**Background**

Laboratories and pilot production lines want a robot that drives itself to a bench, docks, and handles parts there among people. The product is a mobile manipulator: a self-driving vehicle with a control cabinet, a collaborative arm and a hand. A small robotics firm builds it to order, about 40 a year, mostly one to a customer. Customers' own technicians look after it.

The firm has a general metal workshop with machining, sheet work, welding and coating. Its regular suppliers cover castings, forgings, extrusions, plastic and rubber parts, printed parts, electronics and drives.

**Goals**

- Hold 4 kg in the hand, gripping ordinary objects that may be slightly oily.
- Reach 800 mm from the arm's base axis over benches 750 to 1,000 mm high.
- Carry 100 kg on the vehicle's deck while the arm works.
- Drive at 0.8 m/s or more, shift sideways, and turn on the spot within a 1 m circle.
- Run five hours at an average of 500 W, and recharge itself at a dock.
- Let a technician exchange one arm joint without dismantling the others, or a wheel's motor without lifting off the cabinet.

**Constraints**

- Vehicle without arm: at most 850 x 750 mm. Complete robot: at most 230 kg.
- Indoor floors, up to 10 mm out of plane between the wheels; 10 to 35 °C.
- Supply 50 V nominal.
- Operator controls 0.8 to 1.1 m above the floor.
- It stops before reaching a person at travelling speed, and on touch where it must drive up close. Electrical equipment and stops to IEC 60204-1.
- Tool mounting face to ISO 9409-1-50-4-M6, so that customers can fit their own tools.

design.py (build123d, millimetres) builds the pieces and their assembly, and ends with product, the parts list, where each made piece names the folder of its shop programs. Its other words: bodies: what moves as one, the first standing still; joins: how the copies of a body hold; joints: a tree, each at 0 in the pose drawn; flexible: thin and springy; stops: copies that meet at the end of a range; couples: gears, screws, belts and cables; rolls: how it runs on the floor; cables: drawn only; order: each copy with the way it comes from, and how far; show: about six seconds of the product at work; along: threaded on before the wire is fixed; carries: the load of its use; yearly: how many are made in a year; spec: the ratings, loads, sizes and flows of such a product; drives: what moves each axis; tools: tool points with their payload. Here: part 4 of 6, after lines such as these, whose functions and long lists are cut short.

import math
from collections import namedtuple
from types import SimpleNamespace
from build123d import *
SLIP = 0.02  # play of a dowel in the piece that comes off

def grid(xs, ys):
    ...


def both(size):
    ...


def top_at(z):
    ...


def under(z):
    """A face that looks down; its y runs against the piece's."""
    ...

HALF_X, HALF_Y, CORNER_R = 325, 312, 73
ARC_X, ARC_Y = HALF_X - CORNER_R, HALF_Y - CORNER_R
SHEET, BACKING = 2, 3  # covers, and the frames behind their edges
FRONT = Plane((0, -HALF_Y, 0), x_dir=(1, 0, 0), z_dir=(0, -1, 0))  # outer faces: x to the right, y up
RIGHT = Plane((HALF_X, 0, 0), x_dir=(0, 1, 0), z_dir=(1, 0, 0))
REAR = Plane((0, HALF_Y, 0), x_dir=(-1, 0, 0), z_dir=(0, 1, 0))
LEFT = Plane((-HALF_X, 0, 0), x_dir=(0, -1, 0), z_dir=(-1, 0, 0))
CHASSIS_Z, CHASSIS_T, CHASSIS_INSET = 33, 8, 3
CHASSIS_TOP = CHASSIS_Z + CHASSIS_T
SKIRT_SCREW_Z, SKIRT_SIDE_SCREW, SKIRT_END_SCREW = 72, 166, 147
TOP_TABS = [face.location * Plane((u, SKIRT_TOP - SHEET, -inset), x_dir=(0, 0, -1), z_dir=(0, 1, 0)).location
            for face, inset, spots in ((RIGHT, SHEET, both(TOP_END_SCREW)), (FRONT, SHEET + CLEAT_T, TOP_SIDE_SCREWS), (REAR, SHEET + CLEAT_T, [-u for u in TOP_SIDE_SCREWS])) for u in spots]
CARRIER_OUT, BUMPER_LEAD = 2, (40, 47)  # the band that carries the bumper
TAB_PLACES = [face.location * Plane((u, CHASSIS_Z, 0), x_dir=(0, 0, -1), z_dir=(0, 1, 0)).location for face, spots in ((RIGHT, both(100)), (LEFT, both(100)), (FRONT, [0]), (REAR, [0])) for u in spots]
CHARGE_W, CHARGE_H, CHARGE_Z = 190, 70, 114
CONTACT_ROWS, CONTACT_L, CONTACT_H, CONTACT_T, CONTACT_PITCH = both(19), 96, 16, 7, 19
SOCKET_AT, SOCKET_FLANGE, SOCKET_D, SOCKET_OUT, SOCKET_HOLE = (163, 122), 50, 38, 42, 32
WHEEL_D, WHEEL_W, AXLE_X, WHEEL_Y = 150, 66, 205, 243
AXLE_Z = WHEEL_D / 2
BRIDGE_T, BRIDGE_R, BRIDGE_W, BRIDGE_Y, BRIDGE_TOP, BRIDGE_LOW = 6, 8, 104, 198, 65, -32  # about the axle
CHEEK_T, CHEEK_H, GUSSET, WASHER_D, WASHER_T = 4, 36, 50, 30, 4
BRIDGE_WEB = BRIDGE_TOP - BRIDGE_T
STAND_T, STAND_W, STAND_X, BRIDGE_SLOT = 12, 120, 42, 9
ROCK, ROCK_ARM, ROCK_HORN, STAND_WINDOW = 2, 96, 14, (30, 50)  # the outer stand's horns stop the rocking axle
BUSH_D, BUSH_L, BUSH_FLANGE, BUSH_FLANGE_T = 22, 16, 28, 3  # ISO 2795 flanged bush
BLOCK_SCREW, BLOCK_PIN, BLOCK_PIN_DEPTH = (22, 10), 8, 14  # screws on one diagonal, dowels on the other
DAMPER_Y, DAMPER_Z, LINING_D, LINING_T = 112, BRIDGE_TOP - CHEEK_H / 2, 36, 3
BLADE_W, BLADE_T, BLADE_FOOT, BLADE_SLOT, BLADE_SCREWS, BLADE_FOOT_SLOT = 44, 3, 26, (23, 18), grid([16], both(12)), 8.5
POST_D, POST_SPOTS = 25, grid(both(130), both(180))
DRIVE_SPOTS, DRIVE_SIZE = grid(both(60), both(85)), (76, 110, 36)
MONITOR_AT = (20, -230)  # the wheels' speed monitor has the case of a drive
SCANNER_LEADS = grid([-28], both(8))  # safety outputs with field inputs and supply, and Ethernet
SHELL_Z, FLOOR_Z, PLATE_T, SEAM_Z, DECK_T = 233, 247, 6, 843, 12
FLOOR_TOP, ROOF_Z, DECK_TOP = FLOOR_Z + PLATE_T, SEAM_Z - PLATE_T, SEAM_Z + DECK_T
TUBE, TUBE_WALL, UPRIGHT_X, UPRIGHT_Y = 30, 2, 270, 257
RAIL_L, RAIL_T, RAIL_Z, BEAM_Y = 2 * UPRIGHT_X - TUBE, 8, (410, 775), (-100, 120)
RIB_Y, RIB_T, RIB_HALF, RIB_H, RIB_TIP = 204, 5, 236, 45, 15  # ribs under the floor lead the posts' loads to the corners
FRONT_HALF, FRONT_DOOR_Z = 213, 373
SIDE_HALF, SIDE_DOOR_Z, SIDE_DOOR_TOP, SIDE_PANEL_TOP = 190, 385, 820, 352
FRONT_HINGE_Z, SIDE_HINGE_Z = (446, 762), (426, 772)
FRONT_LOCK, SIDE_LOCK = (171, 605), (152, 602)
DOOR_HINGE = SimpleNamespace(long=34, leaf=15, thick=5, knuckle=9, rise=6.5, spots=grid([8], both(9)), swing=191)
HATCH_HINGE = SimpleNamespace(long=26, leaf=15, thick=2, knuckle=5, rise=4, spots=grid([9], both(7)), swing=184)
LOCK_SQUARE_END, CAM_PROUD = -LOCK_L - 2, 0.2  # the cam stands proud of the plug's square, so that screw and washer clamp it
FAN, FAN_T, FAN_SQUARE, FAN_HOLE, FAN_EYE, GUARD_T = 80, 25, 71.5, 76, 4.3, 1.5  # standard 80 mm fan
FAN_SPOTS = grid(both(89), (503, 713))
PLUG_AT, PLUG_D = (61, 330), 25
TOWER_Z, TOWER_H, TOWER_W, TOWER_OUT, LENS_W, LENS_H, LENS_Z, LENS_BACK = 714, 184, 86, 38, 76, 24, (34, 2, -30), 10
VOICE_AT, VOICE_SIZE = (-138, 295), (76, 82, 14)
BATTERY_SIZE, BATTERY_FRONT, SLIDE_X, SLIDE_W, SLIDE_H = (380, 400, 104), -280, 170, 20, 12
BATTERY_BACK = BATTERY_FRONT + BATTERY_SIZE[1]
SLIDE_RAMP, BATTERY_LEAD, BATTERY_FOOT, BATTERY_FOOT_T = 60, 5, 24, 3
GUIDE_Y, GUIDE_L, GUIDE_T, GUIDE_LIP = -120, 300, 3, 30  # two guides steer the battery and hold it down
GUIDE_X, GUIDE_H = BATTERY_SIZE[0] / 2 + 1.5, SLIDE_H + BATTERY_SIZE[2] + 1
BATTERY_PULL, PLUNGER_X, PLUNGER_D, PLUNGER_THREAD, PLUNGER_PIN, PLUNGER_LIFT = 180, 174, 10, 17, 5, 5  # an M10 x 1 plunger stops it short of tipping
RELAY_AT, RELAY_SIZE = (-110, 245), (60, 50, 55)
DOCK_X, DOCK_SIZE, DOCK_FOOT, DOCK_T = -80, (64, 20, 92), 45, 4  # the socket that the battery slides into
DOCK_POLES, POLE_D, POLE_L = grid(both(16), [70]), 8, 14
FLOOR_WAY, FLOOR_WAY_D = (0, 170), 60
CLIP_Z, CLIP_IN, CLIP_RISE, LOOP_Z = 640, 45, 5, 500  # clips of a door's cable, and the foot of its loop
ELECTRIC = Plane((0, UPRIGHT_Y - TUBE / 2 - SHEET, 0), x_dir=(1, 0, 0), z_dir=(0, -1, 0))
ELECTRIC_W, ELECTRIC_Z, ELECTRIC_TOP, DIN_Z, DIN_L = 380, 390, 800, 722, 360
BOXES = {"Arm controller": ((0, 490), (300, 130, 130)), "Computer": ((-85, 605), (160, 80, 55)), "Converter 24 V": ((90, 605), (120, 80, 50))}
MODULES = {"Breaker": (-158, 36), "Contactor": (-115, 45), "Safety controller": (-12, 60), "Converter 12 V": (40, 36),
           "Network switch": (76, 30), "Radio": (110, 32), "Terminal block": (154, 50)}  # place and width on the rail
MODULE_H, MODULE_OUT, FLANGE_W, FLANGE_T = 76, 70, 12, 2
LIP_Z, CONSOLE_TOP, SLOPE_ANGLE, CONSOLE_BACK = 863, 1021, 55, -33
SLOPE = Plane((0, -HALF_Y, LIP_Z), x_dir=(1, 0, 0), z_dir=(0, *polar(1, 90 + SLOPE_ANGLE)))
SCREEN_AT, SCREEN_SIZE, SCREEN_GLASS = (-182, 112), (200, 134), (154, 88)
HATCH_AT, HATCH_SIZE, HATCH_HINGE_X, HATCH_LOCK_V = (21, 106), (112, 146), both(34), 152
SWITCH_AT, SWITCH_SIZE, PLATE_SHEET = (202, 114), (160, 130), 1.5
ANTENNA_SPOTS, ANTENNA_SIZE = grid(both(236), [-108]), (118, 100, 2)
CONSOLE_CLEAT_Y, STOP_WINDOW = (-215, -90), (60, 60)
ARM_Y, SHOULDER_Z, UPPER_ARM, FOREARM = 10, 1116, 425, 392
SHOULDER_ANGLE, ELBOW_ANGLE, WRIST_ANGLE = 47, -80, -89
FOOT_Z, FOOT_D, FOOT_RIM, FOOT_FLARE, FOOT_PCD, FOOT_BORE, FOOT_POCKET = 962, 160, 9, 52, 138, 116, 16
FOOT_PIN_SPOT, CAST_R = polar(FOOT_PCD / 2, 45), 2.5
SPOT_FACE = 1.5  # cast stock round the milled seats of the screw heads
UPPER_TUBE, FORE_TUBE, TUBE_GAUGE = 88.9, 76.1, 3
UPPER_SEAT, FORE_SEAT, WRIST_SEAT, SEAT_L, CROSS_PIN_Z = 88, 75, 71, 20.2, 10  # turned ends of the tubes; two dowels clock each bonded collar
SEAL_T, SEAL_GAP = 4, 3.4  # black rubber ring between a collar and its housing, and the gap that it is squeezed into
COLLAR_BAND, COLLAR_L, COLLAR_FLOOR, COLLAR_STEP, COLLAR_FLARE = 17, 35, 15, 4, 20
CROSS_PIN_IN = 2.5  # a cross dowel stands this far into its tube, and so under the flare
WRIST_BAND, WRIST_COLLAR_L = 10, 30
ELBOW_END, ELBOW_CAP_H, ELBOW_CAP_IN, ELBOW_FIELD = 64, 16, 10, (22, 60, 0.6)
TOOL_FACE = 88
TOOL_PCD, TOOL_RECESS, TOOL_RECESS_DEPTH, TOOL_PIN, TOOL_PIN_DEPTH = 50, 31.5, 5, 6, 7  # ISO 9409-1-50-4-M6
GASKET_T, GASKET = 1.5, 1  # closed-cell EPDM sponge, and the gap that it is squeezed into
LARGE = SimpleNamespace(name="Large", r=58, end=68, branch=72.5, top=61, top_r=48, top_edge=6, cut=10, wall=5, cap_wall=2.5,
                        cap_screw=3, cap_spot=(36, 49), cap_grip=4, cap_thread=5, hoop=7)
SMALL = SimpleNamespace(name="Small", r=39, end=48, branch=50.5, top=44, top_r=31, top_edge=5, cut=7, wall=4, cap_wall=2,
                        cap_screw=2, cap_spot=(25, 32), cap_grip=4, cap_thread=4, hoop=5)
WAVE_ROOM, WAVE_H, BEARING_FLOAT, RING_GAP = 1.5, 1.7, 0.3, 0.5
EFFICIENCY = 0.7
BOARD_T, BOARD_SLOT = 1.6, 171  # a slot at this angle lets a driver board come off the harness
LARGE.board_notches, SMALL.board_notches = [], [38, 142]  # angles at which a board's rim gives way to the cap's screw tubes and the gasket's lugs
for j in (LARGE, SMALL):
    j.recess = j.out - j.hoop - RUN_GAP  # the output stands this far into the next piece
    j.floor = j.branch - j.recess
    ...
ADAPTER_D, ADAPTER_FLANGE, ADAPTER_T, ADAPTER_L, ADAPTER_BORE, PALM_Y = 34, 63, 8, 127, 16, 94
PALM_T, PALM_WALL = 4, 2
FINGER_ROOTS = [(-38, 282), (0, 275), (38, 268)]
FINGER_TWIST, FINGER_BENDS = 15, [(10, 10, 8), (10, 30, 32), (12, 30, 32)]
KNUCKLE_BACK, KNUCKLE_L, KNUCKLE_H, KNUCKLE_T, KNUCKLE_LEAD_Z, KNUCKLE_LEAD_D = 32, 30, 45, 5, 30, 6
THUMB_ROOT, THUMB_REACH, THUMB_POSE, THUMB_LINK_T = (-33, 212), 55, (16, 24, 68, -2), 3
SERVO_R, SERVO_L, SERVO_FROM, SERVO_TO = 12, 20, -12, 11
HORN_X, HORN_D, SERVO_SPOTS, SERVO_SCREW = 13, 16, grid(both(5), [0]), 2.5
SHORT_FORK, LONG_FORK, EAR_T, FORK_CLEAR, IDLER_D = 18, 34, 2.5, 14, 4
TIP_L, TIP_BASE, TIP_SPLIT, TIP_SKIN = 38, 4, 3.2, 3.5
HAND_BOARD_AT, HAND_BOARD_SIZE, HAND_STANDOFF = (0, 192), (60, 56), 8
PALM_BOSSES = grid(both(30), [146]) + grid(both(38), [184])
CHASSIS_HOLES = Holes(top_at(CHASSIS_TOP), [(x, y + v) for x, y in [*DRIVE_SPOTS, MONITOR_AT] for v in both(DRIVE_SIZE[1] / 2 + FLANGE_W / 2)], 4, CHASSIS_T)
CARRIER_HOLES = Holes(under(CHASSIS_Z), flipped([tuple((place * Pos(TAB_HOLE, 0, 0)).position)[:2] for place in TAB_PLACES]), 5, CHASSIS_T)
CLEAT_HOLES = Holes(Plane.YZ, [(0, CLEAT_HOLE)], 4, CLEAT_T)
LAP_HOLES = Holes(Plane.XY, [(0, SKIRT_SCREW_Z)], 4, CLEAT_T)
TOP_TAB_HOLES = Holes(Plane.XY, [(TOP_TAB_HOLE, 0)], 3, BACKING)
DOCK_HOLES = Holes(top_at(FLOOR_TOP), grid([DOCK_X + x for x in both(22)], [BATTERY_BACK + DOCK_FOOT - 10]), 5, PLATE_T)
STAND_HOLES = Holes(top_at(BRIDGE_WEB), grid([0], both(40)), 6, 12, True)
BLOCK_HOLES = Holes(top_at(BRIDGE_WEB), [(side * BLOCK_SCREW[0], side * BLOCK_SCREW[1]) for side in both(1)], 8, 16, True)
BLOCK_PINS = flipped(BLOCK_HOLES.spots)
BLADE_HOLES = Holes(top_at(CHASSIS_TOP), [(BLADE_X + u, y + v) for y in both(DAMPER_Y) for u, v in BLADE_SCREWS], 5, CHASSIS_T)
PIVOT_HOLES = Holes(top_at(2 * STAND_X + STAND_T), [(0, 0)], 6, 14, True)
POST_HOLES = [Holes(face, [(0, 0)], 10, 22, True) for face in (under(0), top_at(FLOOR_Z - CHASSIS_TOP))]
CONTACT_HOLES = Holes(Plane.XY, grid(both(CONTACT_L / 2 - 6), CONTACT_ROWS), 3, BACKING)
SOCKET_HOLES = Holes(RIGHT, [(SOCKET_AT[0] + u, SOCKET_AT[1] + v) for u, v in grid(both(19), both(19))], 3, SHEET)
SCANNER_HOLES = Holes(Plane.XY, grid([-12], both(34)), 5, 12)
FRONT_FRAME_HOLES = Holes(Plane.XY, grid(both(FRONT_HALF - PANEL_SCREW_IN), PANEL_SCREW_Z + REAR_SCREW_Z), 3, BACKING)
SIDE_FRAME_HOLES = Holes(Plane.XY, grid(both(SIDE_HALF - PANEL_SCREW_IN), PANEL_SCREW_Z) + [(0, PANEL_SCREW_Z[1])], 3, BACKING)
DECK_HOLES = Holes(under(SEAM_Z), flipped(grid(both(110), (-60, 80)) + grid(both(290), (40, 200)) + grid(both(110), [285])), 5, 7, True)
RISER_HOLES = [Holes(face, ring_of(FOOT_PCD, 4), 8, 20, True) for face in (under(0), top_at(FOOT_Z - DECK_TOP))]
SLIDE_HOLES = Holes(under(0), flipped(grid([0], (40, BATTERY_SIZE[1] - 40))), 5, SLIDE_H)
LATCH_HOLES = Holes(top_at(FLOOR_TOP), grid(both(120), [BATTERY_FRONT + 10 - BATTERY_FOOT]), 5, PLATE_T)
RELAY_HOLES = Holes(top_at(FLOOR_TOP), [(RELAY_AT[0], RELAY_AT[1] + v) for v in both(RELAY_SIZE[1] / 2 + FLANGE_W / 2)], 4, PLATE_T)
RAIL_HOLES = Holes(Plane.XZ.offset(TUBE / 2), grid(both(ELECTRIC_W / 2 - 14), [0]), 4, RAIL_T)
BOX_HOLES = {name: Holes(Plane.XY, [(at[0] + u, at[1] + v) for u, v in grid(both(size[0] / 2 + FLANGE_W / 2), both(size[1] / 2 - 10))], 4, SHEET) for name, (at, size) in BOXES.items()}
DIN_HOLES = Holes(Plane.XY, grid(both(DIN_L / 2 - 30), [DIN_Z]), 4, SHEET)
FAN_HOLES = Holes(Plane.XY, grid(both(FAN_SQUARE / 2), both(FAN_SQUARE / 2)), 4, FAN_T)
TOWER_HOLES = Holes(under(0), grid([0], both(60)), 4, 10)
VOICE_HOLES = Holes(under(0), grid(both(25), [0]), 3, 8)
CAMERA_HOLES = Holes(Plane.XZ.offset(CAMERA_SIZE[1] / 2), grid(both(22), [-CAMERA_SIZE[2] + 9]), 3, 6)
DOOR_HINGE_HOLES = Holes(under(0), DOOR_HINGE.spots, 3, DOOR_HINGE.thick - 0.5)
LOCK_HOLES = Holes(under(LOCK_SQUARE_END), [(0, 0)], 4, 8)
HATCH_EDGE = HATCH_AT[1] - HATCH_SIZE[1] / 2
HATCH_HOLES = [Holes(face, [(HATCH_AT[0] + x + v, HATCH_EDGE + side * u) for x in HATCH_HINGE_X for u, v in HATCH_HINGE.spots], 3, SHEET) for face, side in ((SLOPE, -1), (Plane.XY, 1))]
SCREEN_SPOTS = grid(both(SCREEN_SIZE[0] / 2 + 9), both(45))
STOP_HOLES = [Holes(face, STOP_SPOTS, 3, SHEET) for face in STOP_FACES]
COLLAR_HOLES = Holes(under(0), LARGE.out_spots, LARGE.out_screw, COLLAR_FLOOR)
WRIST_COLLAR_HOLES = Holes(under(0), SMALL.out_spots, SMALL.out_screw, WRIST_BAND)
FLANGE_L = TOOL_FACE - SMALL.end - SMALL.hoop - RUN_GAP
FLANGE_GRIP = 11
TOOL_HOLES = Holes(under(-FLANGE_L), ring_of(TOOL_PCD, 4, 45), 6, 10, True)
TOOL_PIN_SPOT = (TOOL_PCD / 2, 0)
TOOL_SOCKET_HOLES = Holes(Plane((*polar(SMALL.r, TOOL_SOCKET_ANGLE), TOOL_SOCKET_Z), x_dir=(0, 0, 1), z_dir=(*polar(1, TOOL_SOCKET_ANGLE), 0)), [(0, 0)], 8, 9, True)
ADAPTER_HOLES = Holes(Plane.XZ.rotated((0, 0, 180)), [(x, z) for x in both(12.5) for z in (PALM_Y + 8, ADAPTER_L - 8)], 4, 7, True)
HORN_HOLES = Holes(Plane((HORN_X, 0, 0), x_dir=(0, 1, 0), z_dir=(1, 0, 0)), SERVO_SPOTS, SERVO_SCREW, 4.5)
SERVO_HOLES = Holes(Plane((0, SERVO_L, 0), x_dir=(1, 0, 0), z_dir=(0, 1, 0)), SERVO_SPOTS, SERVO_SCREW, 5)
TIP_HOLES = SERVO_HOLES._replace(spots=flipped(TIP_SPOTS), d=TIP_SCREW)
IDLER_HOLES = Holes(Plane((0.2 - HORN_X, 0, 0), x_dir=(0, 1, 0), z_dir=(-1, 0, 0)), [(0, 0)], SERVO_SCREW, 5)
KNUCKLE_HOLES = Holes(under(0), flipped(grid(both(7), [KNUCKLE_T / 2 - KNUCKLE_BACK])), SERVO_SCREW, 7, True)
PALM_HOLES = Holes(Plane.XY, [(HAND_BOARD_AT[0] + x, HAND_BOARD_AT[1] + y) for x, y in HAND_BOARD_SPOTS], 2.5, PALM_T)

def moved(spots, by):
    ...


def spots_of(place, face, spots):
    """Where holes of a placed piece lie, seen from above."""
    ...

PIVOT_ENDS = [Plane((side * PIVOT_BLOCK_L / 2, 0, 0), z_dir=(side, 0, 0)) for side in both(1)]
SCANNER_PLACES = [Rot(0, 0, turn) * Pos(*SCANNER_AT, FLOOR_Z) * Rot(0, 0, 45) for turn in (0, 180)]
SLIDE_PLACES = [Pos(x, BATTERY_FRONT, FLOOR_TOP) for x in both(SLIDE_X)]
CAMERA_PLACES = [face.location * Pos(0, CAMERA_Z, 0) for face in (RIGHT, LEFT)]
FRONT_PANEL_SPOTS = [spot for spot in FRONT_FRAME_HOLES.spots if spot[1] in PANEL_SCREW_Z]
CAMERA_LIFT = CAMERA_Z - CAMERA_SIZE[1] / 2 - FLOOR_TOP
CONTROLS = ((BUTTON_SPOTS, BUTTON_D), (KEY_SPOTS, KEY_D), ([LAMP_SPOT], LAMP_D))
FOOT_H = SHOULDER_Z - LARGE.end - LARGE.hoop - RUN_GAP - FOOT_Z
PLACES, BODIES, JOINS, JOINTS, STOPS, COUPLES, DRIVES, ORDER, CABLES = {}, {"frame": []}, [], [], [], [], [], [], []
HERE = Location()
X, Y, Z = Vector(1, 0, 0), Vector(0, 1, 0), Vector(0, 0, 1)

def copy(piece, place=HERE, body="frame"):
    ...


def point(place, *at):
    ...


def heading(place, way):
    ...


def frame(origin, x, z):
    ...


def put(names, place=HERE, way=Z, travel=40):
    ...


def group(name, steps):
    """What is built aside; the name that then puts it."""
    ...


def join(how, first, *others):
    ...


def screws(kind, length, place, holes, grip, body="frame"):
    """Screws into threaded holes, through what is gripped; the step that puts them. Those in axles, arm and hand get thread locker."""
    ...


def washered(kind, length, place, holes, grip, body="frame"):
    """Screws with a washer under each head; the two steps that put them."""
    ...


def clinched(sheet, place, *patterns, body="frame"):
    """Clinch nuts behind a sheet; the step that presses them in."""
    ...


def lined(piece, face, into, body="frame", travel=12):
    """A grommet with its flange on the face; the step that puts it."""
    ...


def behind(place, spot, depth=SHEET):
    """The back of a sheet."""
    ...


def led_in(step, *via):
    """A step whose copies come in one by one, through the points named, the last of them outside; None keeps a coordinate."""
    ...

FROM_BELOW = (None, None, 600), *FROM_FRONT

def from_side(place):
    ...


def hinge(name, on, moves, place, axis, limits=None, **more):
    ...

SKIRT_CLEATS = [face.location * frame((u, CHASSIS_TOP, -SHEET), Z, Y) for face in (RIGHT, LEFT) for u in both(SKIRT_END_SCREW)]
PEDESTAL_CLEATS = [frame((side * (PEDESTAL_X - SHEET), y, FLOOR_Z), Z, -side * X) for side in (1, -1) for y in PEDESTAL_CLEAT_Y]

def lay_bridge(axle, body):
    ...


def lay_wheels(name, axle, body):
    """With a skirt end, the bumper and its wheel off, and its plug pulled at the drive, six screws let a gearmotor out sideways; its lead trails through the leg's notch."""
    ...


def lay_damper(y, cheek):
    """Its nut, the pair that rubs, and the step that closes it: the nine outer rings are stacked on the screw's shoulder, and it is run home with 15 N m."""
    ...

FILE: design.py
def lay_base():
    chassis = copy("Chassis")
    fixed = [copy(piece, Pos(x - AXLE_X, 0, AXLE_Z)) for piece, x in zip(("Axle stand", "Axle beam"), both(STAND_X))]
    rocking = [copy(piece, Pos(x + AXLE_X, 0, AXLE_Z)) for piece, x in zip(("Pivot beam", "Pivot stand"), both(STAND_X))]
    cleats = [copy("Cleat", place) for place in SKIRT_CLEATS]
    join("weld", chassis, *fixed, *rocking, *cleats)  # MAG fillets, with a spacer clamped between each pair of stands
    ORDER.extend([put(chassis), put(fixed + rocking), put(cleats)])

    axle = Pos(-AXLE_X, 0, AXLE_Z)
    bridge, cheeks = lay_bridge(axle, "frame")
    ORDER.append(put(group("fixed axle", [put(bridge), put(cheeks[0], way=-X), put(cheeks[1], way=X)]), travel=160))
    ORDER.extend(step for x in both(STAND_X) for step in washered("Cap", 16, axle * Pos(x, 0, 0), STAND_HOLES, BRIDGE_T))
    lay_wheels("left", axle, "frame")

    axle = Pos(AXLE_X, 0, AXLE_Z)
    bridge, cheeks = lay_bridge(axle, "rocker")
    pivot, ends = copy("Pivot block", axle, "rocker"), [axle * face.location for face in PIVOT_ENDS]
    bushes = [copy("Pivot bush", end, "rocker") for end in ends]
    dowels = [copy("Pivot dowel", axle * Pos(*spot, BRIDGE_WEB - BLOCK_PIN_DEPTH), "rocker") for spot in BLOCK_PINS]
    join("press", pivot, *bushes, *dowels)
    bushed = group("pivot block", [put(pivot), *(put(bush, end) for bush, end in zip(bushes, ends)), put(dowels)])
    nuts, pairs, stacks = zip(*(lay_damper(y, cheeks[1]) for y in both(DAMPER_Y)))
    linings, blades = map(list, zip(*pairs))
    nutted = group("damper cheek", [put(cheeks[1]), put(list(nuts), way=-X)])
    steps = [put(bridge), put(cheeks[0], way=-X), put(nutted, way=X), put(linings, way=X), put(bushed, way=-Z, travel=120), screws("Cap", 20, axle, BLOCK_HOLES, BRIDGE_T, "rocker"),
             *(put(copy("Shim ring", end * Pos(0, 0, BUSH_FLANGE_T), "rocker"), end) for end in ends)]  # grease holds the shims until the pin is in
    pin = axle * frame((-STAND_X - STAND_T / 2, 0, 0), Y, X)
    ORDER.append(put(group("rocking axle", steps), travel=160))
    ORDER.extend([*led_in(put(copy("Pivot pin", pin), pin, -Z, 110), (None, None, 300)), put(copy("End washer", pin * PIVOT_HOLES.face.location), pin), screws("Cap", 16, pin, PIVOT_HOLES, WASHER_T)])
    ORDER.extend([put(blades, way=X), *washered("Cap", 12, HERE, BLADE_HOLES, BLADE_T), *stacks])
    lay_wheels("right", axle, "rocker")
    hinge("rocker", "frame", "rocker", axle, X, both(ROCK), holds_by=pairs[0])  # it slips to follow the floor, and damps the sway that the arm excites
    STOPS.extend({"joint": "rocker", "at": at, "between": [bridge, rocking[1]]} for at in both(ROCK))

    ORDER.extend([put([copy("Wheel drive", Pos(x, y, CHASSIS_TOP)) for x, y in DRIVE_SPOTS]), put(copy("Speed monitor", Pos(*MONITOR_AT, CHASSIS_TOP))),
                  screws("Cap", 8, HERE, CHASSIS_HOLES, FLANGE_T)])
    for x, y in POST_SPOTS:
        at = Pos(x, y, CHASSIS_TOP)
        ORDER.extend([put(copy("Post", at)), screws("Cap", 25, at, POST_HOLES[0], CHASSIS_T)])

    halves, tabs = [copy("Bumper carrier", Rot(0, 0, turn)) for turn in (0, 180)], [copy("Long carrier tab" if k < 4 else "Carrier tab", place) for k, place in enumerate(TAB_PLACES)]
    bumper = copy("Bumper")
    join("weld", halves[0], halves[1], *tabs[:2], *tabs[4:])
    join("weld", halves[1], *tabs[2:])
    join("glue", bumper, *halves)
    lead = lined("Panel grommet", behind(REAR.location, (-BUMPER_LEAD[0], BUMPER_LEAD[1]), BACKING - CARRIER_OUT), halves[0])
    ring = group("bumper", [put(halves[0]), put(halves[1], way=-X), put(tabs, way=-Z), lead, put(bumper)])
    ORDER.extend([put(ring, way=-Z, travel=70), screws("Cap", 10, HERE, CARRIER_HOLES, BACKING)])


def lay_skirt():
    """Two ends on the chassis, two sides between them, and the top with its pedestal: the wheels and their drives lie behind."""
    lap_places, tab_places = [], []
    for piece, side in (("Skirt end", 1), ("Skirt end, charging", -1)):
        end = copy(piece, Rot(0, 0, 90 - 90 * side))
        places = [face.location * Pos(u * side, 0, -SHEET) for face, u in ((FRONT, SKIRT_SIDE_SCREW), (REAR, -SKIRT_SIDE_SCREW))]
        laps = [copy("Skirt lap", place) for place in places]
        tab_places += [Rot(0, 0, 90 - 90 * side) * place for place in TOP_TABS]
        tabs = [copy("Skirt tab", place) for place in tab_places[-len(TOP_TABS):]]
        join("weld", end, *laps, *tabs[:2])
        for lap, pair in zip(laps[::side], (tabs[2:4], tabs[4:])):
            join("weld", lap, *pair)
        steps, lap_places = [put(end), put(laps), put(tabs)], lap_places + places
        if side < 0:
            at = LEFT.location * Pos(0, CHARGE_Z, -SHEET)
            plate = copy("Charge plate", at)
            join("weld", end, plate)
            steps += [put(plate, at, -Z, 20), clinched(end, Rot(0, 0, 180), SOCKET_HOLES)]
            for v in CONTACT_ROWS:
                steps += [lined("Panel grommet", behind(at, (0, v), BACKING), plate), put([copy(part, at * Pos(0, v, 0)) for part in ("Contact bar", "Contacts")], at)]
            steps += [screws("Button", 10, at, CONTACT_HOLES, CONTACT_T), put(copy("Charge socket", LEFT.location * Pos(*SOCKET_AT, 0)), at),
                      screws("Button", 8, Rot(0, 0, 180), SOCKET_HOLES, 4)]
        for y in both(1):
            light = copy("Corner light", Pos(side * ARC_X, y * ARC_Y, 0) * Rot(0, 0, math.degrees(math.atan2(y, side)) - 45))
            join("glue", light, end)
            steps.append(put(light, way=Vector(side, y, 0)))
        ORDER.append(put(group(piece.lower(), steps), way=side * X, travel=190))
    ORDER.extend(screws("Button", 6, place, CLEAT_HOLES, SHEET) for place in SKIRT_CLEATS)
    ORDER.extend(put(copy("Skirt side", face.location), face.location) for face in (FRONT, REAR))
    ORDER.extend(screws("Button", 6, place, LAP_HOLES, SHEET) for place in lap_places)
    top, pedestal = copy("Skirt top"), [copy("Pedestal half", Rot(0, 0, turn)) for turn in (0, 180)]
    cleats = [copy("Pedestal cleat", place) for place in PEDESTAL_CLEATS]
    join("weld", top, *pedestal)  # TIG, ground flush
    for half, pair in zip(pedestal, (cleats[:2], cleats[2:])):
        join("weld", half, *pair)
    ORDER.append(put(group("pedestal", [put(top), put(pedestal[0]), put(pedestal[1]), put(cleats)]), travel=100))
    ORDER.extend(screws("Button", 5, place, TOP_TAB_HOLES, SHEET) for place in tab_places)


# ---------------------------------------------------------------- cabinet
def lay_cabinet():
    floor, roof = copy("Floor"), copy("Roof")
    uprights = [copy("Upright", Pos(x, y, (FLOOR_TOP + ROOF_Z) / 2)) for x, y in grid(both(UPRIGHT_X), both(UPRIGHT_Y))]
    rail_places = [Pos(0, UPRIGHT_Y, z) for z in RAIL_Z]
    rails = [copy("Rail", place) for place in rail_places]
    beams = [copy("Roof beam", Pos(0, y, ROOF_Z - TUBE / 2)) for y in BEAM_Y]
    fronts = [copy("Front frame", face.offset(-SHEET).location) for face in (FRONT, REAR)]
    sides = [copy("Side frame", face.offset(-SHEET).location) for face in (RIGHT, LEFT)]
    shells = [copy("Side shell", Rot(0, 0, turn)) for turn in (0, 180)]
    ribs = [copy("Floor rib", Pos(0, y, FLOOR_Z)) for y in both(RIB_Y)]
    guides = [copy("Battery guide", Pos(0, GUIDE_Y, FLOOR_TOP) * Rot(0, 0, turn)) for turn in (0, 180)]
    for plate in (floor, roof):  # MAG stitches, laid from inside
        join("weld", plate, *uprights, *fronts, *sides, *shells)
    join("weld", roof, *beams)
    join("weld", floor, *ribs, *guides)
    for rail in rails:
        join("weld", rail, uprights[1], uprights[3])
    for shell, side in zip(shells, sides):
        join("weld", shell, side)
    lid = group("roof", [put(roof), put(beams, way=-Z)])
    steps = [put(floor), put(ribs, way=-Z), put(guides), put(uprights), put(rails, way=Y), put(fronts + sides), put(lid), put(shells[0], way=X, travel=120), put(shells[1], way=-X, travel=120)]
    for place in SCANNER_PLACES:
        steps += [put(copy("Laser scanner", place), way=-Z), *led_in(screws("Cap", 16, place, SCANNER_HOLES, PLATE_T), *FROM_BELOW),
                  *(lined("Panel grommet", place * Pos(*spot, PLATE_T), floor) for spot in SCANNER_LEADS)]
    dock = Pos(DOCK_X, BATTERY_BACK, FLOOR_TOP)
    poles = [copy("Battery pole", dock * Plane.XZ.location * Pos(*spot, -POLE_L)) for spot in DOCK_POLES]
    steps += [lined("Floor grommet", Pos(*FLOOR_WAY, FLOOR_TOP), floor), put([copy("Battery socket", dock), *poles], travel=20), screws("Cap", 10, HERE, DOCK_HOLES, DOCK_T)]
    steps += [put(copy("Charge relay", Pos(*RELAY_AT, FLOOR_TOP)), travel=20), *led_in(screws("Cap", 8, HERE, RELAY_HOLES, FLANGE_T), *FROM_BELOW)]
    for place in SLIDE_PLACES:
        steps += [put(copy("Battery slide", place), travel=20), screws("Cap", 16, place, SLIDE_HOLES, PLATE_T)]
    for place in CAMERA_PLACES:
        spacers = [copy("Spacer", Pos(x, y, FLOOR_TOP)) for x, y in spots_of(place, CAMERA_HOLES.face, CAMERA_HOLES.spots)]
        steps += [put(spacers, travel=20), put(copy("Depth camera", place), place), screws("Cap", 20, place, CAMERA_HOLES, CAMERA_LIFT + PLATE_T)]
    ORDER.append(put(group("cabinet", steps), travel=100))
    ORDER.extend(screws("Cap", 25, Pos(x, y, CHASSIS_TOP), POST_HOLES[1], PLATE_T) for x, y in POST_SPOTS)
    ORDER.extend(way for place in PEDESTAL_CLEATS for step in washered("Cap", 12, place, CLEAT_HOLES, PLATE_T) for way in led_in(step, *FROM_BELOW))
    return rail_places, fronts[0], sides


def lay_lock(name, place, turn):
    """A quarter-turn lock: the steps that fit it to its door, and those that add its cam."""
    body, turned = f"{name} lock", place * Rot(0, 0, turn)
    unit = [copy("Lock plug", turned, body), copy("Lock body", place, name)]
    steps = [put(unit, place), put(copy("Lock nut", place * Pos(0, 0, -SHEET - 4), name), place, -Z, 15)]
    hinge(body, name, body, place, Z, (0, 90), holds_by=unit)  # its tumblers hold the plug once the key is out
    cam = [put(copy("Lock cam", turned, body), place, -Z, 12), *washered("Button", 8, turned, LOCK_HOLES, CAM_PROUD, body)]  # with thread locker
    return steps, cam


def lay_swing(name, h, place, door, stop):
    cam = f"Lock cam-{len(PLACES['Lock cam'])}"
    hinge(name, "frame", name, place * Pos(0, 0, h.rise), -Y, (0, h.swing), holds_by=[cam, stop], after={f"{name} lock": 90})
    STOPS.append({"joint": name, "at": 0, "between": [door, stop]})


def lay_door(name, piece, face, half, heights, lock_at, stop):
    at, door = face.location, copy(piece, face.location, name)
    steps, fixing = [put(door)], []
    for z in heights:
        place = at * Pos(-half, z, 0)
        steps += [put([copy("Door hinge, fixed leaf", place), copy("Door hinge, door leaf", place, name)], at), screws("Button", 6, place, DOOR_HINGE_HOLES, SHEET, name)]
        fixing += led_in({**screws("Button", 8, place * Rot(0, 0, 180), DOOR_HINGE_HOLES, SHEET + BACKING), "travel": 20}, *from_side(place))
    lock, cam = lay_lock(name, at * Pos(*lock_at, 0), 0)
    inner, outer = behind(at, (-half, CLIP_Z), SHEET + BACKING), behind(at, (CLIP_IN - half, CLIP_Z))
    clips = copy("Cable clip", inner), copy("Cable clip", outer, name)
    join("glue", clips[0], stop)
    join("glue", clips[1], door)
    steps.append(put(clips[1], outer))
    ORDER.extend(led_in(put(clips[0], inner, Z, 20), (0, 0, None), point(at, 0, CLIP_Z, 100)))
    if piece == "Front door":
        for spot in FAN_SPOTS:
            fan = at * Pos(*spot, -SHEET - GUARD_T)
            steps += [put(copy("Fan guard", fan * Pos(0, 0, GUARD_T), name), at, -Z), put([copy("Fan frame", fan, name), copy("Fan rotor", fan, name)], at, -Z),
                      screws("Button", 35, fan, FAN_HOLES, SHEET + GUARD_T, name), put([copy("Lock nut M4", behind(fan, hole, FAN_T), name) for hole in FAN_HOLES.spots], at, -Z, 10)]
    else:
        tower = at * Pos(0, TOWER_Z, 0)
        lenses = [copy(f"Signal lens, {colour}", tower * Pos(0, z, 0), name) for colour, z in zip(("red", "yellow", "green"), LENS_Z)]
        steps += [put([copy("Signal light", tower, name), *lenses], at), screws("Button", 10, tower, TOWER_HOLES, SHEET, name),
                  lined("Panel grommet", behind(tower, (0, 0)), door, name)]
    ORDER.extend([put(group(name, steps + lock), at, Z, 60), *fixing, *(way for step in cam for way in led_in(step, *from_side(at * Pos(*lock_at, 0))))])
    lay_swing(name, DOOR_HINGE, place, door, stop)


def lay_console():
    at, top, band, back = SLOPE.location, copy("Console top"), copy("Console band"), copy("Console back")
    cleat_places = [frame((side * (HALF_X - SHEET), y, DECK_TOP), -Z, -side * X) for side in both(1) for y in CONSOLE_CLEAT_Y]
    cleats = [copy("Console cleat", place) for place in cleat_places]
    stop = copy("Hatch stop", at * Pos(HATCH_AT[0], HATCH_AT[1] + HATCH_SIZE[1] / 2 + 1, -SHEET))
    screen = at * Pos(*SCREEN_AT, 0)
    studs = [copy("Stud", screen * Pos(*spot, 0) * Rot(180, 0, 0)) for spot in SCREEN_SPOTS]
    join("weld", top, band, back, stop)  # TIG, ground flush
    join("weld", band, back, *cleats)
    join("press", top, *studs)
    nutted = group("console band", [put(band), *(clinched(band, HERE, holes) for holes in STOP_HOLES)])
    steps = [put(top), put(studs, at), clinched(top, HERE, HATCH_HOLES[0]), put(stop, at, -Z), put(nutted, way=-Z), put(back, way=-Z), put(cleats, way=-Z),
             *(lined("Panel grommet", behind(Pos(0, 0, CONSOLE_TOP), spot), top) for spot in ANTENNA_SPOTS),
             *led_in(put(copy("Touchscreen", screen), at, -Z, 15), (SCREEN_AT[0] + 25, None, None), (None, None, 750)),
             *led_in(put([copy("Nut M3", screen * Pos(*spot, -SHEET - 2) * Rot(180, 0, 0)) for spot in SCREEN_SPOTS], at, -Z, 30), (None, None, 750)),
             put(copy("Switch plate", at * Pos(*SWITCH_AT, 0)), at)]
    for piece, (spots, d) in zip(("Push button", "Key switch", "Pilot lamp"), CONTROLS):
        places = [at * Pos(*spot, 0) for spot in moved(spots, SWITCH_AT)]
        steps += [put([copy(piece, place * Pos(0, 0, PLATE_SHEET)) for place in places], at), put([copy(f"{piece} nut", place * Pos(0, 0, -SHEET - 3)) for place in places], at, -Z, 30)]
    antennas = [copy("Antenna", Pos(*spot, CONSOLE_TOP)) for spot in ANTENNA_SPOTS]
    join("glue", top, *antennas)
    steps.append(put(antennas))
    for side, holes in zip(("right", "left"), STOP_HOLES):
        face = holes.face.location
        unit = [put(copy("Stop plate", face), face), put(copy("Stop guard", face * Pos(0, 0, PLATE_SHEET)), face),
                put(copy("Stop button", face * Pos(0, 0, PLATE_SHEET + 2)), face), put(copy("Stop contacts", face), face, -Z)]
        steps += [put(group(f"{side} stop", unit), face, Z, 60), screws("Button", 5, HERE, holes, PLATE_SHEET)]
    hatch, leaves = copy("Hatch", at, "hatch"), []
    for x in HATCH_HINGE_X:
        place = at * Pos(HATCH_AT[0] + x, HATCH_EDGE, 0) * Rot(0, 0, 90)
        leaves.append(put([copy("Hatch hinge, fixed leaf", place), copy("Hatch hinge, hatch leaf", place, "hatch")], at))
    lock, cam = lay_lock("hatch", at * Pos(HATCH_AT[0], HATCH_LOCK_V, 0), 90)
    lid = group("hatch", [put(hatch), clinched(hatch, at, HATCH_HOLES[1], body="hatch"), *leaves, screws("Button", 6, at, HATCH_HOLES[1], HATCH_HINGE.thick, "hatch"), *lock])
    steps += [put(lid, at), screws("Button", 6, HERE, HATCH_HOLES[0], HATCH_HINGE.thick), *cam]
    lay_swing("hatch", HATCH_HINGE, place, hatch, stop)

    riser = Pos(0, ARM_Y, DECK_TOP)
    ring, dowel = copy("Riser", riser), copy("Dowel", Pos(0, ARM_Y, FOOT_Z - TOOL_PIN_DEPTH) * Pos(FOOT_PIN_SPOT))
    join("press", dowel, ring)
    plate = copy("Deck")
    deck = group("deck", [put(plate), lined("Large grommet", riser, plate), put(ring), screws("Cap", 25, riser, RISER_HOLES[0], DECK_T), put(dowel)])
    console = group("console", steps)
    ORDER.extend([put(deck), *led_in(screws("Cap", 12, HERE, DECK_HOLES, PLATE_T), *FROM_BELOW), put(console, travel=180)])
    ORDER.extend(way for place in cleat_places for step in washered("Cap", 25, place, CLEAT_HOLES, PLATE_T + DECK_T) for way in led_in(step, *FROM_BELOW))


def lay_electrics(rail_places):
    at = ELECTRIC.location
    plate, din = copy("Electrical plate", at), copy("DIN rail", at * Pos(0, DIN_Z, 0))
    steps = [put(plate), clinched(plate, at, DIN_HOLES, *BOX_HOLES.values()), put(din, at), screws("Button", 6, at, DIN_HOLES, 1)]
    for piece, (x, width) in MODULES.items():
        for k in range(2 if piece == "Contactor" else 1):
            module = copy(piece, at * Pos(x + k * (width + 2), DIN_Z, 0))
            join("clamp", module, din)
            steps.append(put(module, at, X, DIN_L + width))  # it slides on from the rail's end
    for piece, (spot, _) in BOXES.items():
        steps += [put(copy(piece, at * Pos(*spot, 0)), at), screws("Button", 6, at, BOX_HOLES[piece], FLANGE_T)]
    ORDER.append(put(group("electrics", steps), at, Z, 600))
    ORDER.extend(screws("Button", 10, place, RAIL_HOLES, SHEET) for place in rail_places)
    ORDER.append(put(copy("Battery", Pos(0, BATTERY_FRONT, FLOOR_TOP)), way=-Y, travel=460))
    ORDER.append(screws("Cap", 10, HERE, LATCH_HOLES, BATTERY_FOOT_T))
    at = Pos(-PLUNGER_X, GUIDE_Y, FLOOR_TOP + GUIDE_H)
    plunger = [copy("Plunger pin", at, "battery stop"), copy("Plunger body", at), copy("Plunger nut", at * Pos(0, 0, GUIDE_T))]
    ORDER.append(put(plunger, travel=12))
    JOINTS.append({"name": "battery stop", "type": "slide", "on": "frame", "moves": "battery stop", "at": point(at, 0, 0, 0), "axis": heading(at, Z), "range": [0, PLUNGER_LIFT], "holds_by": plunger[:2]})
    STOPS.extend({"joint": "battery stop", "at": end, "between": plunger[:2]} for end in (0, PLUNGER_LIFT))


def lay_covers(front_frame, side_frames):
    lay_door("front door", "Front door", FRONT, FRONT_HALF, FRONT_HINGE_Z, FRONT_LOCK, front_frame)
    for name, face, stop in zip(("right door", "left door"), (RIGHT, LEFT), side_frames):
        lay_door(name, "Side door", face, SIDE_HALF, SIDE_HINGE_Z, SIDE_LOCK, stop)
    voice = RIGHT.location * Pos(*VOICE_AT, 0)
    panel = copy("Side panel, right", RIGHT.location)
    right = group("right panel", [put(panel), put(copy("Voice unit", voice), voice), screws("Button", 8, voice, VOICE_HOLES, SHEET), lined("Panel grommet", behind(voice, (0, 0)), panel)])
    front = copy("Front panel", FRONT.location)
    for panel, face, holes in ((right, RIGHT, SIDE_FRAME_HOLES), (copy("Side panel, left", LEFT.location), LEFT, SIDE_FRAME_HOLES),
                               (front, FRONT, FRONT_FRAME_HOLES._replace(spots=FRONT_PANEL_SPOTS)), (copy("Rear panel", REAR.location), REAR, FRONT_FRAME_HOLES)):
        ORDER.extend([put(panel, face.location), screws("Button", 6, face.offset(-SHEET).location, holes, SHEET)])
    plug = copy("Hole plug", FRONT.location * Pos(*PLUG_AT, 0))
    join("snap", plug, front)
    ORDER.append(put(plug, FRONT.location))


# ---------------------------------------------------------------- arm
def leaning(angle):
    return Vector(math.sin(math.radians(angle)), 0, math.cos(math.radians(angle)))


def housing_at(origin, axis, branch):
    return frame(origin, branch.cross(axis), axis)


UPPER_WAY, FORE_WAY, WRIST_WAY = leaning(SHOULDER_ANGLE), leaning(SHOULDER_ANGLE + ELBOW_ANGLE), leaning(SHOULDER_ANGLE + ELBOW_ANGLE + WRIST_ANGLE)
H1 = housing_at(Vector(0, ARM_Y, SHOULDER_Z), Z, Y)
H2 = housing_at(H1.position + LARGE.offset * Y, Y, UPPER_WAY)
H3 = housing_at(H2.position + UPPER_ARM * UPPER_WAY, Y, -UPPER_WAY)
ELBOW = housing_at(H3.position - LARGE.offset * Y, -FORE_WAY, Y)
H4 = housing_at(ELBOW.position + FOREARM * FORE_WAY, -Y, -FORE_WAY)
H5 = housing_at(H4.position + SMALL.offset * Y, -WRIST_WAY, -Y)
H6 = housing_at(H5.position + SMALL.offset * WRIST_WAY, -Y, -WRIST_WAY)
FOOT = Pos(0, ARM_Y, FOOT_Z)
FLANGE = frame(H6.position + (TOOL_FACE - FLANGE_L) * Y, X, -Y)
HAND = Pos(H6.position + TOOL_FACE * Y)


def branch_floor(j, housing):
    return housing * j.branch_face.offset(-j.recess).location


def lay_dowel(j, face, spot, body, into):
    """It is pressed into the piece on the face's +z side, and stands out by half."""
    dowel = copy(f"{j.name} dowel", face * Pos(*spot, -j.pin_depth), body)
    join("press", dowel, into)
    return put(dowel, face, -Z, 10)


def lay_collar(j, collar, floor, body, tube_z, r):
    """Once a collar is on its tube, which ends at tube_z: the steps that put its cross dowels down to the radius r, the dowel of its housing, and its seal."""
    places = [floor * frame((side * r, 0, tube_z + CROSS_PIN_Z), Z, side * X) for side in both(1)]
    dowels = [copy("Large dowel", place, body) for place in places]
    join("press", collar, *dowels)
    seal = copy(f"{j.name} seal", floor * Pos(0, 0, j.recess + (SEAL_GAP - SEAL_T) / 2), body)
    return [*(put(dowel, place, Z, 25) for dowel, place in zip(dowels, places)), lay_dowel(j, floor, j.out_pin, body, collar), put(seal, floor, -Z, 20)]


def lay_set_screw(j, place, holes, bears_at, body):
    """Its point bears that far from the joint's axis."""
    d, length = j.set_screw
    face = place * holes.face.offset(bears_at + length - holes.face.origin.X).location
    return put(copy(f"Set screw M{d}x{length}", face, body), face, Z, 10)


def lay_casting(j, piece, place, body):
    """A housing with the grommet in its branch: its name, and the steps that put both."""
    name = copy(piece, place, body)
    return name, [put(name, place, -Y), lined(f"{j.name} grommet", branch_floor(j, place) * under(-j.plate - SPOT_FACE).location, name, body)]


def lay_parting(j, piece, place, body):
    """A housing that comes off from outside: its name, the steps that put its flange on the output before it, and those that hold the housing on that flange."""
    face = place * j.branch_face.location
    casting, flange, band = copy(piece, place, body), copy(f"{j.name} output flange", face, body), copy(f"{j.name} band", face, body)
    join("clamp", band, casting)
    back = face * Pos(0, 0, -j.recess - j.plate)
    fitted = group(f"{body} flange", [put(flange), lay_dowel(j, back, j.socket_pin, body, flange), lined(f"{j.name} grommet", back * under(0).location, flange, body)])
    hold = [screws("Cone-point", j.radial_l, place, holes, j.radial_thread - j.radial_grip, body) for holes in j.radial_holes]
    return casting, put(fitted, face, -Z), [*hold, {"put": [band], "in_place": "opened"}]

def lay_joint(name, j, casting, housing, body, floor, out_body, hoop, limits):
    """One joint module: the steps that put it into its casting, and the step that screws the next piece to its output."""
    at, out, rotor, size = housing * Pos(0, 0, -j.end), floor * Pos(0, 0, j.out), f"{name} rotor", j.name
    case, output, wave = copy(f"{size} reducer housing", at, body), copy(f"{size} reducer output", out, out_body), copy(f"{size} wave generator", at, rotor)
    tube, shaft, magnets = copy(f"{size} cable tube", out, out_body), copy(f"{size} rotor shaft", at, rotor), copy(f"{size} motor rotor", at, rotor)
    sleeve, stack, windings = (copy(f"{size} {piece}", at, body) for piece in ("motor sleeve", "stator stack", "stator windings"))
    inner, outer = (copy(f"{size} bearing, {ring} ring", at * Pos(0, 0, j.bearing_z), on) for ring, on in (("inner", rotor), ("outer", body)))
    brake, friction = copy(f"{size} brake", at, body), copy(f"{size} brake disc", at, rotor)
    spring = copy(f"{size} wave washer", at * Pos(0, 0, j.sleeve_end + (WAVE_ROOM - WAVE_H) / 2), body)
    low, high = at * Pos(0, 0, j.ring_z[0]), out * Pos(0, 0, j.ring_z[1])
    hub, fast, slow = copy(f"{size} encoder hub", at, rotor), copy(f"{size} motor encoder ring", low, rotor), copy(f"{size} output encoder ring", high, out_body)
    steady = [copy(f"{size} tube bearing, outer ring", low, rotor), copy(f"{size} tube bearing, inner ring", low, out_body)]
    band = copy(f"{size} hoop, {hoop}", at, body)  # it lies captive between the casting and the next piece
    join("glue", tube, output)
    join("glue", shaft, magnets)
    join("glue", hub, fast)
    join("glue", sleeve, stack)
    join("press", shaft, inner)  # a k5 seat
    join("press", hub, steady[0])
    encoder = group(f"{name} encoder hub", [put(hub), put(steady, at), put(fast, at)])  # two set screws free the encoders, and the brake then lifts off
    stator = group(f"{name} stator", [put(sleeve), put([stack, windings], at, -Z)])
    standoffs = [copy(f"{size} standoff", at * Pos(*spot, j.brake_end), body) for spot in j.standoff_holes.spots + j.rest_holes.spots]
    large = j is LARGE
    module = group(f"{name} module", [
        put([case, output, wave]), lay_dowel(j, floor, j.out_pin, out_body, output), put(tube, at), put(shaft, at, Z, 120),
        screws("Cap", 30 if large else 20, at, j.input_holes, j.stack_end - j.input_l, rotor),
        put(magnets, at, Z, 80), put(stator, at, Z, 90), screws("Cap", 50 if large else 35, at, j.back_holes, j.sleeve_l, body), put([inner, outer], at, Z, 60), put(spring, at),
        put([brake, friction], at), screws("Cap", 25 if large else 16, at, j.brake_holes, j.brake_l, body), put(encoder, at), lay_set_screw(j, at, j.collar_holes, j.flat_x, rotor),
        put(slow, at), lay_set_screw(j, high, j.ring_holes, (j.tube_bearing[0] - SLIP / 2) / 2, out_body),
        put(copy(f"{size} encoder reader", at, body), at), screws("Cap", 16 if large else 12, at, j.reader_holes, j.reader_grip, body), put(standoffs, at),
        put(copy(f"{size} driver board", at * Pos(0, 0, j.board_z), body), at), screws("Button", 6, at, j.standoff_holes._replace(face=top_at(j.board_z)), BOARD_T, body)])
    parent, child = (out_body, body) if name in ("base", "shoulder") else (body, out_body)
    hinge(name, parent, child, at, -Z if name in ("wrist 1", "wrist 2", "wrist 3") else Z, limits)  # within its range, the controller keeps the arm off the cabinet
    hinge(rotor, body, rotor, at, Z)
    COUPLES.append({"follows": rotor, "drive": name, "ratio": -j.ratio if name == "elbow" else j.ratio, "between": [wave, output], "unit": True})
    DRIVES.append({"joint": name, "by": [stack, magnets], "rated": round(j.motor * j.ratio * EFFICIENCY), "peak": j.peak, "speed": j.speed, "brake": True})
    return ([lay_dowel(j, at, j.flange_pin, body, casting), put(module, at, -Z, 130), screws("Cap", 16 if large else 12, housing, j.seat_holes, j.hoop, body), put(band, at, -Z)],
            screws("Cap", 16, out, j.out_holes, FLANGE_GRIP, out_body) if name == "wrist 3" else screws("Cap", 16 if large else 10, out, j.out_holes, j.plate, out_body))


def lay_cap(j, piece, housing, body):
    face = housing * j.cap_face.location
    return [put(copy(f"{j.name} gasket", face * Pos(0, 0, (GASKET - GASKET_T) / 2), body), face, Z, 110), put(copy(piece, housing, body), face, Z, 110), screws("Cap", 8, housing, j.cap_holes, j.cap_grip, body)]


def lay_arm():
    """The arm parts from outside at shoulder, wrist 1 and wrist 2, and under the cap at the elbow: each module comes out while the others stay in their housings."""
    low, high = branch_floor(LARGE, H2), branch_floor(LARGE, H3)
    tube, collars = copy("Upper tube", low * Pos(0, 0, COLLAR_FLOOR), "upper arm"), [copy("Upper collar", place, "upper arm") for place in (low, high)]
    join("glue", tube, *collars)
    steps, castings = [put(tube)], []
    for collar, housing, floor in zip(collars, (H2, H3), (low, high)):
        casting, place = lay_casting(LARGE, "Large housing", housing, "upper arm")
        castings.append(casting)
        steps += [put(collar, floor, -Z), *lay_collar(LARGE, collar, floor, "upper arm", COLLAR_FLOOR, UPPER_TUBE / 2 - TUBE_GAUGE - CROSS_PIN_IN), *place,
                  screws("Cap", 16, floor, COLLAR_HOLES, LARGE.plate, "upper arm")]
    fit, bolts = lay_joint("shoulder", LARGE, castings[0], H2, "upper arm", branch_floor(LARGE, H1), "turret", "white", (-180 - SHOULDER_ANGLE, 180 - SHOULDER_ANGLE))
    casting, flange, hold = lay_parting(LARGE, "Base housing", H1, "turret")
    steps += [*fit, flange, bolts]
    floor, foot = FOOT * Pos(0, 0, FOOT_H - LARGE.recess), copy("Foot", FOOT)
    fit, bolts = lay_joint("base", LARGE, casting, H1, "turret", floor, "frame", "black", both(270))
    unit = group("base joint", [put(casting), *fit, put(foot, way=-Z), lined("Large grommet", floor * under(-LARGE.plate).location, foot), bolts])
    steps += [put(unit, H1, -Y), *hold]
    fit, bolts = lay_joint("elbow", LARGE, castings[1], H3, "upper arm", branch_floor(LARGE, ELBOW), "forearm", "white", (-155 - ELBOW_ANGLE, 155 - ELBOW_ANGLE))
    casting, place = lay_casting(LARGE, "Elbow", ELBOW, "forearm")
    low, high = ELBOW * under(LARGE.recess - ELBOW_END).location, branch_floor(SMALL, H4)
    steps += [*fit, *place, bolts, lined("Large grommet", low * under(-LARGE.plate - SPOT_FACE).location, casting, "forearm")]

    tube, wide, narrow = copy("Forearm tube", low * Pos(0, 0, COLLAR_FLOOR), "forearm"), copy("Forearm collar", low, "forearm"), copy("Wrist collar", high, "forearm")
    join("glue", tube, wide, narrow)
    link = group("forearm link", [put(narrow), lined("Collar grommet", high * Pos(0, 0, WRIST_BAND), narrow, "forearm", 30), put(tube, high),
                                  *lay_collar(SMALL, narrow, high, "forearm", WRIST_BAND, FORE_TUBE / 2 - 2 * LARGE.pin_depth - 0.1),
                                  put(wide, low, -Z), *lay_collar(LARGE, wide, low, "forearm", COLLAR_FLOOR, FORE_TUBE / 2 - TUBE_GAUGE - CROSS_PIN_IN)])
    casting, place = lay_casting(SMALL, "Small housing", H4, "forearm")
    steps += [put(link, low), screws("Cap", 16, low, COLLAR_HOLES, LARGE.plate, "forearm"), *place, screws("Cap", 12, high, WRIST_COLLAR_HOLES, SMALL.plate, "forearm")]
    fit, bolts = lay_joint("wrist 1", SMALL, casting, H4, "forearm", branch_floor(SMALL, H5), "inner wrist", "white", (-180 - WRIST_ANGLE, 180 - WRIST_ANGLE))
    casting, flange, hold = lay_parting(SMALL, "Wrist housing", H5, "inner wrist")
    steps += [*fit, flange, bolts]
    fit, bolts = lay_joint("wrist 2", SMALL, casting, H5, "inner wrist", branch_floor(SMALL, H6), "outer wrist", "black", both(180))
    outer, flange, outer_hold = lay_parting(SMALL, "Wrist housing", H6, "outer wrist")
    steps += [put(group("wrist 2 joint", [put(casting), *fit, flange, bolts]), H5, -Y), *hold]
    fit, bolts = lay_joint("wrist 3", SMALL, outer, H6, "outer wrist", FLANGE * Pos(0, 0, -SMALL.recess), "hand", "black", both(270))
    socket = FLANGE * TOOL_SOCKET_HOLES.face.location
    unit = group("wrist 3 joint", [put(outer), *fit, put(copy("Tool flange", FLANGE, "hand"), FLANGE, -Z), bolts, put(copy("Tool socket", socket, "hand"), socket, Z, 12)])
    steps += [put(unit, H6, -Y), *outer_hold]
    for j, piece, housing, body in ((LARGE, "Large cap, dark", H1, "turret"), (LARGE, "Large cap, white", H2, "upper arm"), (LARGE, "Large cap, white", H3, "upper arm"),
                                    (LARGE, "Elbow cap", ELBOW, "forearm"), (SMALL, "Small cap, white", H4, "forearm"),
                                    (SMALL, "Small cap, dark", H5, "inner wrist"), (SMALL, "Small cap, dark", H6, "outer wrist")):
        steps += lay_cap(j, piece, housing, body)
    bolts = screws("Cap", 25, Pos(0, ARM_Y, DECK_TOP), RISER_HOLES[1], FOOT_RIM)
    hidden = bolts["put"].pop(1)  # it lies under the shoulder, and is tightened with the base swung aside
    ORDER.extend([put(group("arm", steps), travel=80), {**bolts, "travel": 260}, {"put": [hidden], "path": [[0, 0, 60], [0, 300, 0]]}])


# ---------------------------------------------------------------- hand
SERVOS = {}  # digit: (body, place) of each actuator from the palm outward


def lay_servo(digit, k, on, moves, case_at, horn_at, axis, limits, pose):
    """A hand actuator; its case rides on the outer link of a bending joint, and on the inner link of a swivel."""
    name, bends = f"{digit} {k}", axis.X < 0
    unit = [copy("Hand actuator", case_at, moves if bends else on), copy("Hand actuator horn", horn_at, on if bends else moves)]
    hinge(name, on, moves, case_at, axis, (limits[0] - pose, limits[1] - pose))
    DRIVES.append({"joint": name, "by": unit, "rated": 0.7, "peak": 0.7, "speed": 540, "brake": False})
    SERVOS.setdefault(digit, []).append((moves if bends else on, case_at))
    return unit


def lay_digit(digit, first, at, links):
    """Forks and actuators from a swivel's horn to the fingertip."""
    steps, body = [], f"{digit} link {first}"
    for k, (piece, length, limits, pose) in enumerate(links, first + 1):
        axis, outer = at * Pos(0, length, 0), f"{digit} link {k}"
        case = axis * Rot(-pose, 0, 0)
        fork = copy(piece, at, body)
        steps += [put(fork, at, Y), screws("Button", 6, at * Pos(0, -SERVO_L, 0), SERVO_HOLES, EAR_T, body),
                  put(lay_servo(digit, k, body, outer, case, axis, -X, limits, pose), at, Y), screws("Button", 6, axis, HORN_HOLES, EAR_T, body),
                  put(copy("Idler screw", case * IDLER_HOLES.face.location, outer), case, -X, 10)]
        if length == LONG_FORK:
            facing = copy("Fork pad", at * Pos(0, (length - FORK_CLEAR) / 2, -SERVO_R), body)
            join("glue", facing, fork)
            steps.append(put(facing, at, -Z, 8))
        at, body = case * Pos(0, SERVO_L, 0), outer
    core, sensor, pad = (copy(piece, at, body) for piece in ("Fingertip core", "Fingertip sensor", "Fingertip pad"))
    join("glue", core, sensor, pad)
    tip = group(f"{digit} tip", [put(core), put(sensor, at, -Z, 10), put(pad, at, -Z, 15)])
    return steps + [put(tip, at, Y), {**screws("Cap", 6, case, TIP_HOLES, EAR_T, body), "travel": TIP_L + 6}]


def lay_hand():
    on_horn = frame((0, -HORN_X, 0), Y, -Z)  # a swivel's horn behind its fork
    palm, facing = copy("Palm plate", HAND, "hand"), copy("Palm pad", HAND, "hand")
    join("glue", facing, palm)
    steps = [put(palm), put(facing, way=-Z)]
    for digit, (x, y), bends in zip(("index", "middle", "ring"), FINGER_ROOTS, FINGER_BENDS):
        root = HAND * Pos(x, y, 0)
        fork, case = root * Pos(0, 0, SERVO_L) * Rot(0, -FINGER_TWIST, 0), root * frame((0, -HORN_X, SERVO_L), Y, X)
        links = zip(("Short fork", "Long fork", "Short fork"), (SHORT_FORK, LONG_FORK, SHORT_FORK), ((-11, 92), (-10, 98), (-13, 93)), bends)
        swivel = put(lay_servo(digit, 1, "hand", f"{digit} link 1", case, fork * on_horn, X, both(27), -FINGER_TWIST))
        knuckle = copy("Knuckle", root, "hand")
        grommet = lined("Finger grommet", root * frame((0, -KNUCKLE_BACK, KNUCKLE_LEAD_Z), X, -Y), knuckle, "hand")
        finger = [swivel, *lay_digit(digit, 1, fork, links), put(knuckle, travel=50), screws("Button", 8, case, SERVO_HOLES, KNUCKLE_T, "hand"), grommet]
        steps += [put(group(digit, finger)), screws("Button", 10, root, KNUCKLE_HOLES, PALM_T, "hand")]

    swing, roll, *bends = THUMB_POSE
    way, root = leaning(270 - swing), Vector(*THUMB_ROOT, -PALM_T - SERVO_L)
    case, link = HAND * frame(root, -Y, -X), HAND * frame(root - HORN_X * Y, way, -Y)
    second = link * frame((THUMB_REACH - HORN_X, 0, -SERVO_L), X, -Y)
    fork = link * frame((THUMB_REACH, 0, -SERVO_L), -Y, Z) * Rot(0, roll, 0)
    horn = link * frame((0, 0, -HORN_X), Z, Y)
    links = zip(("Short fork", "Long fork"), (SHORT_FORK, LONG_FORK), ((-11, 94), (-9, 98)), bends)
    thumb = [put(lay_servo("thumb", 1, "hand", "thumb link 1", case, horn, X, (15, 80), swing)), put(copy("Thumb link", link, "thumb link 1"), link),
             screws("Button", 6, horn, HORN_HOLES, THUMB_LINK_T, "thumb link 1"),
             put(lay_servo("thumb", 2, "thumb link 1", "thumb link 2", second, fork * on_horn, X, (-6, 67), roll), link, -Z),
             screws("Button", 6, second, SERVO_HOLES, THUMB_LINK_T, "thumb link 1"), *lay_digit("thumb", 2, fork, links)]
    steps += [put(group("thumb", thumb), way=-Z), screws("Button", 8, case, SERVO_HOLES, PALM_T, "hand"),
              put([copy("Hand standoff", HAND * Pos(*spot, 0), "hand") for spot in PALM_HOLES.spots]), put(copy("Hand board", HAND * Pos(*HAND_BOARD_AT, HAND_STANDOFF), "hand")),
              screws("Button", 6, HAND * Pos(0, 0, HAND_STANDOFF), PALM_HOLES, BOARD_T, "hand")]
    adapter, face = HAND * frame((0, 0, 0), X, Y), FLANGE * TOOL_HOLES.face.location
    stem, dowel = copy("Hand adapter", adapter, "hand"), copy("Dowel", face * Pos(*TOOL_PIN_SPOT, -TOOL_PIN_DEPTH), "hand")
    join("press", dowel, stem)
    pinned, hand = group("adapter", [put(stem), put(dowel, face, -Z, 15)]), group("hand", steps)
    ORDER.extend([put(pinned, face), screws("Cap", 16, FLANGE, TOOL_HOLES, ADAPTER_T, "hand"),
                  put(hand, way=Y), screws("Button", 10, adapter, ADAPTER_HOLES, PALM_T, "hand"), put(copy("Palm shell", HAND, "hand"), travel=70),
                  put([copy("Tapping screw", HAND * Pos(*spot, -PALM_T) * Rot(180, 0, 0), "hand") for spot in PALM_BOSSES], way=-Z, travel=15)])


lay_base()
lay_skirt()
RAIL_PLACES, FRONT_FRAME, SIDE_FRAMES = lay_cabinet()
lay_console()
lay_arm()
lay_hand()
lay_electrics(RAIL_PLACES)
lay_covers(FRONT_FRAME, SIDE_FRAMES)


# ---------------------------------------------------------------- cables
BEND = 3.1  # a cable's least radius, in diameters


def on(body, place, *at):
    """A station of a cable that moves with the body."""
    return body, Vector(point(place, *at))
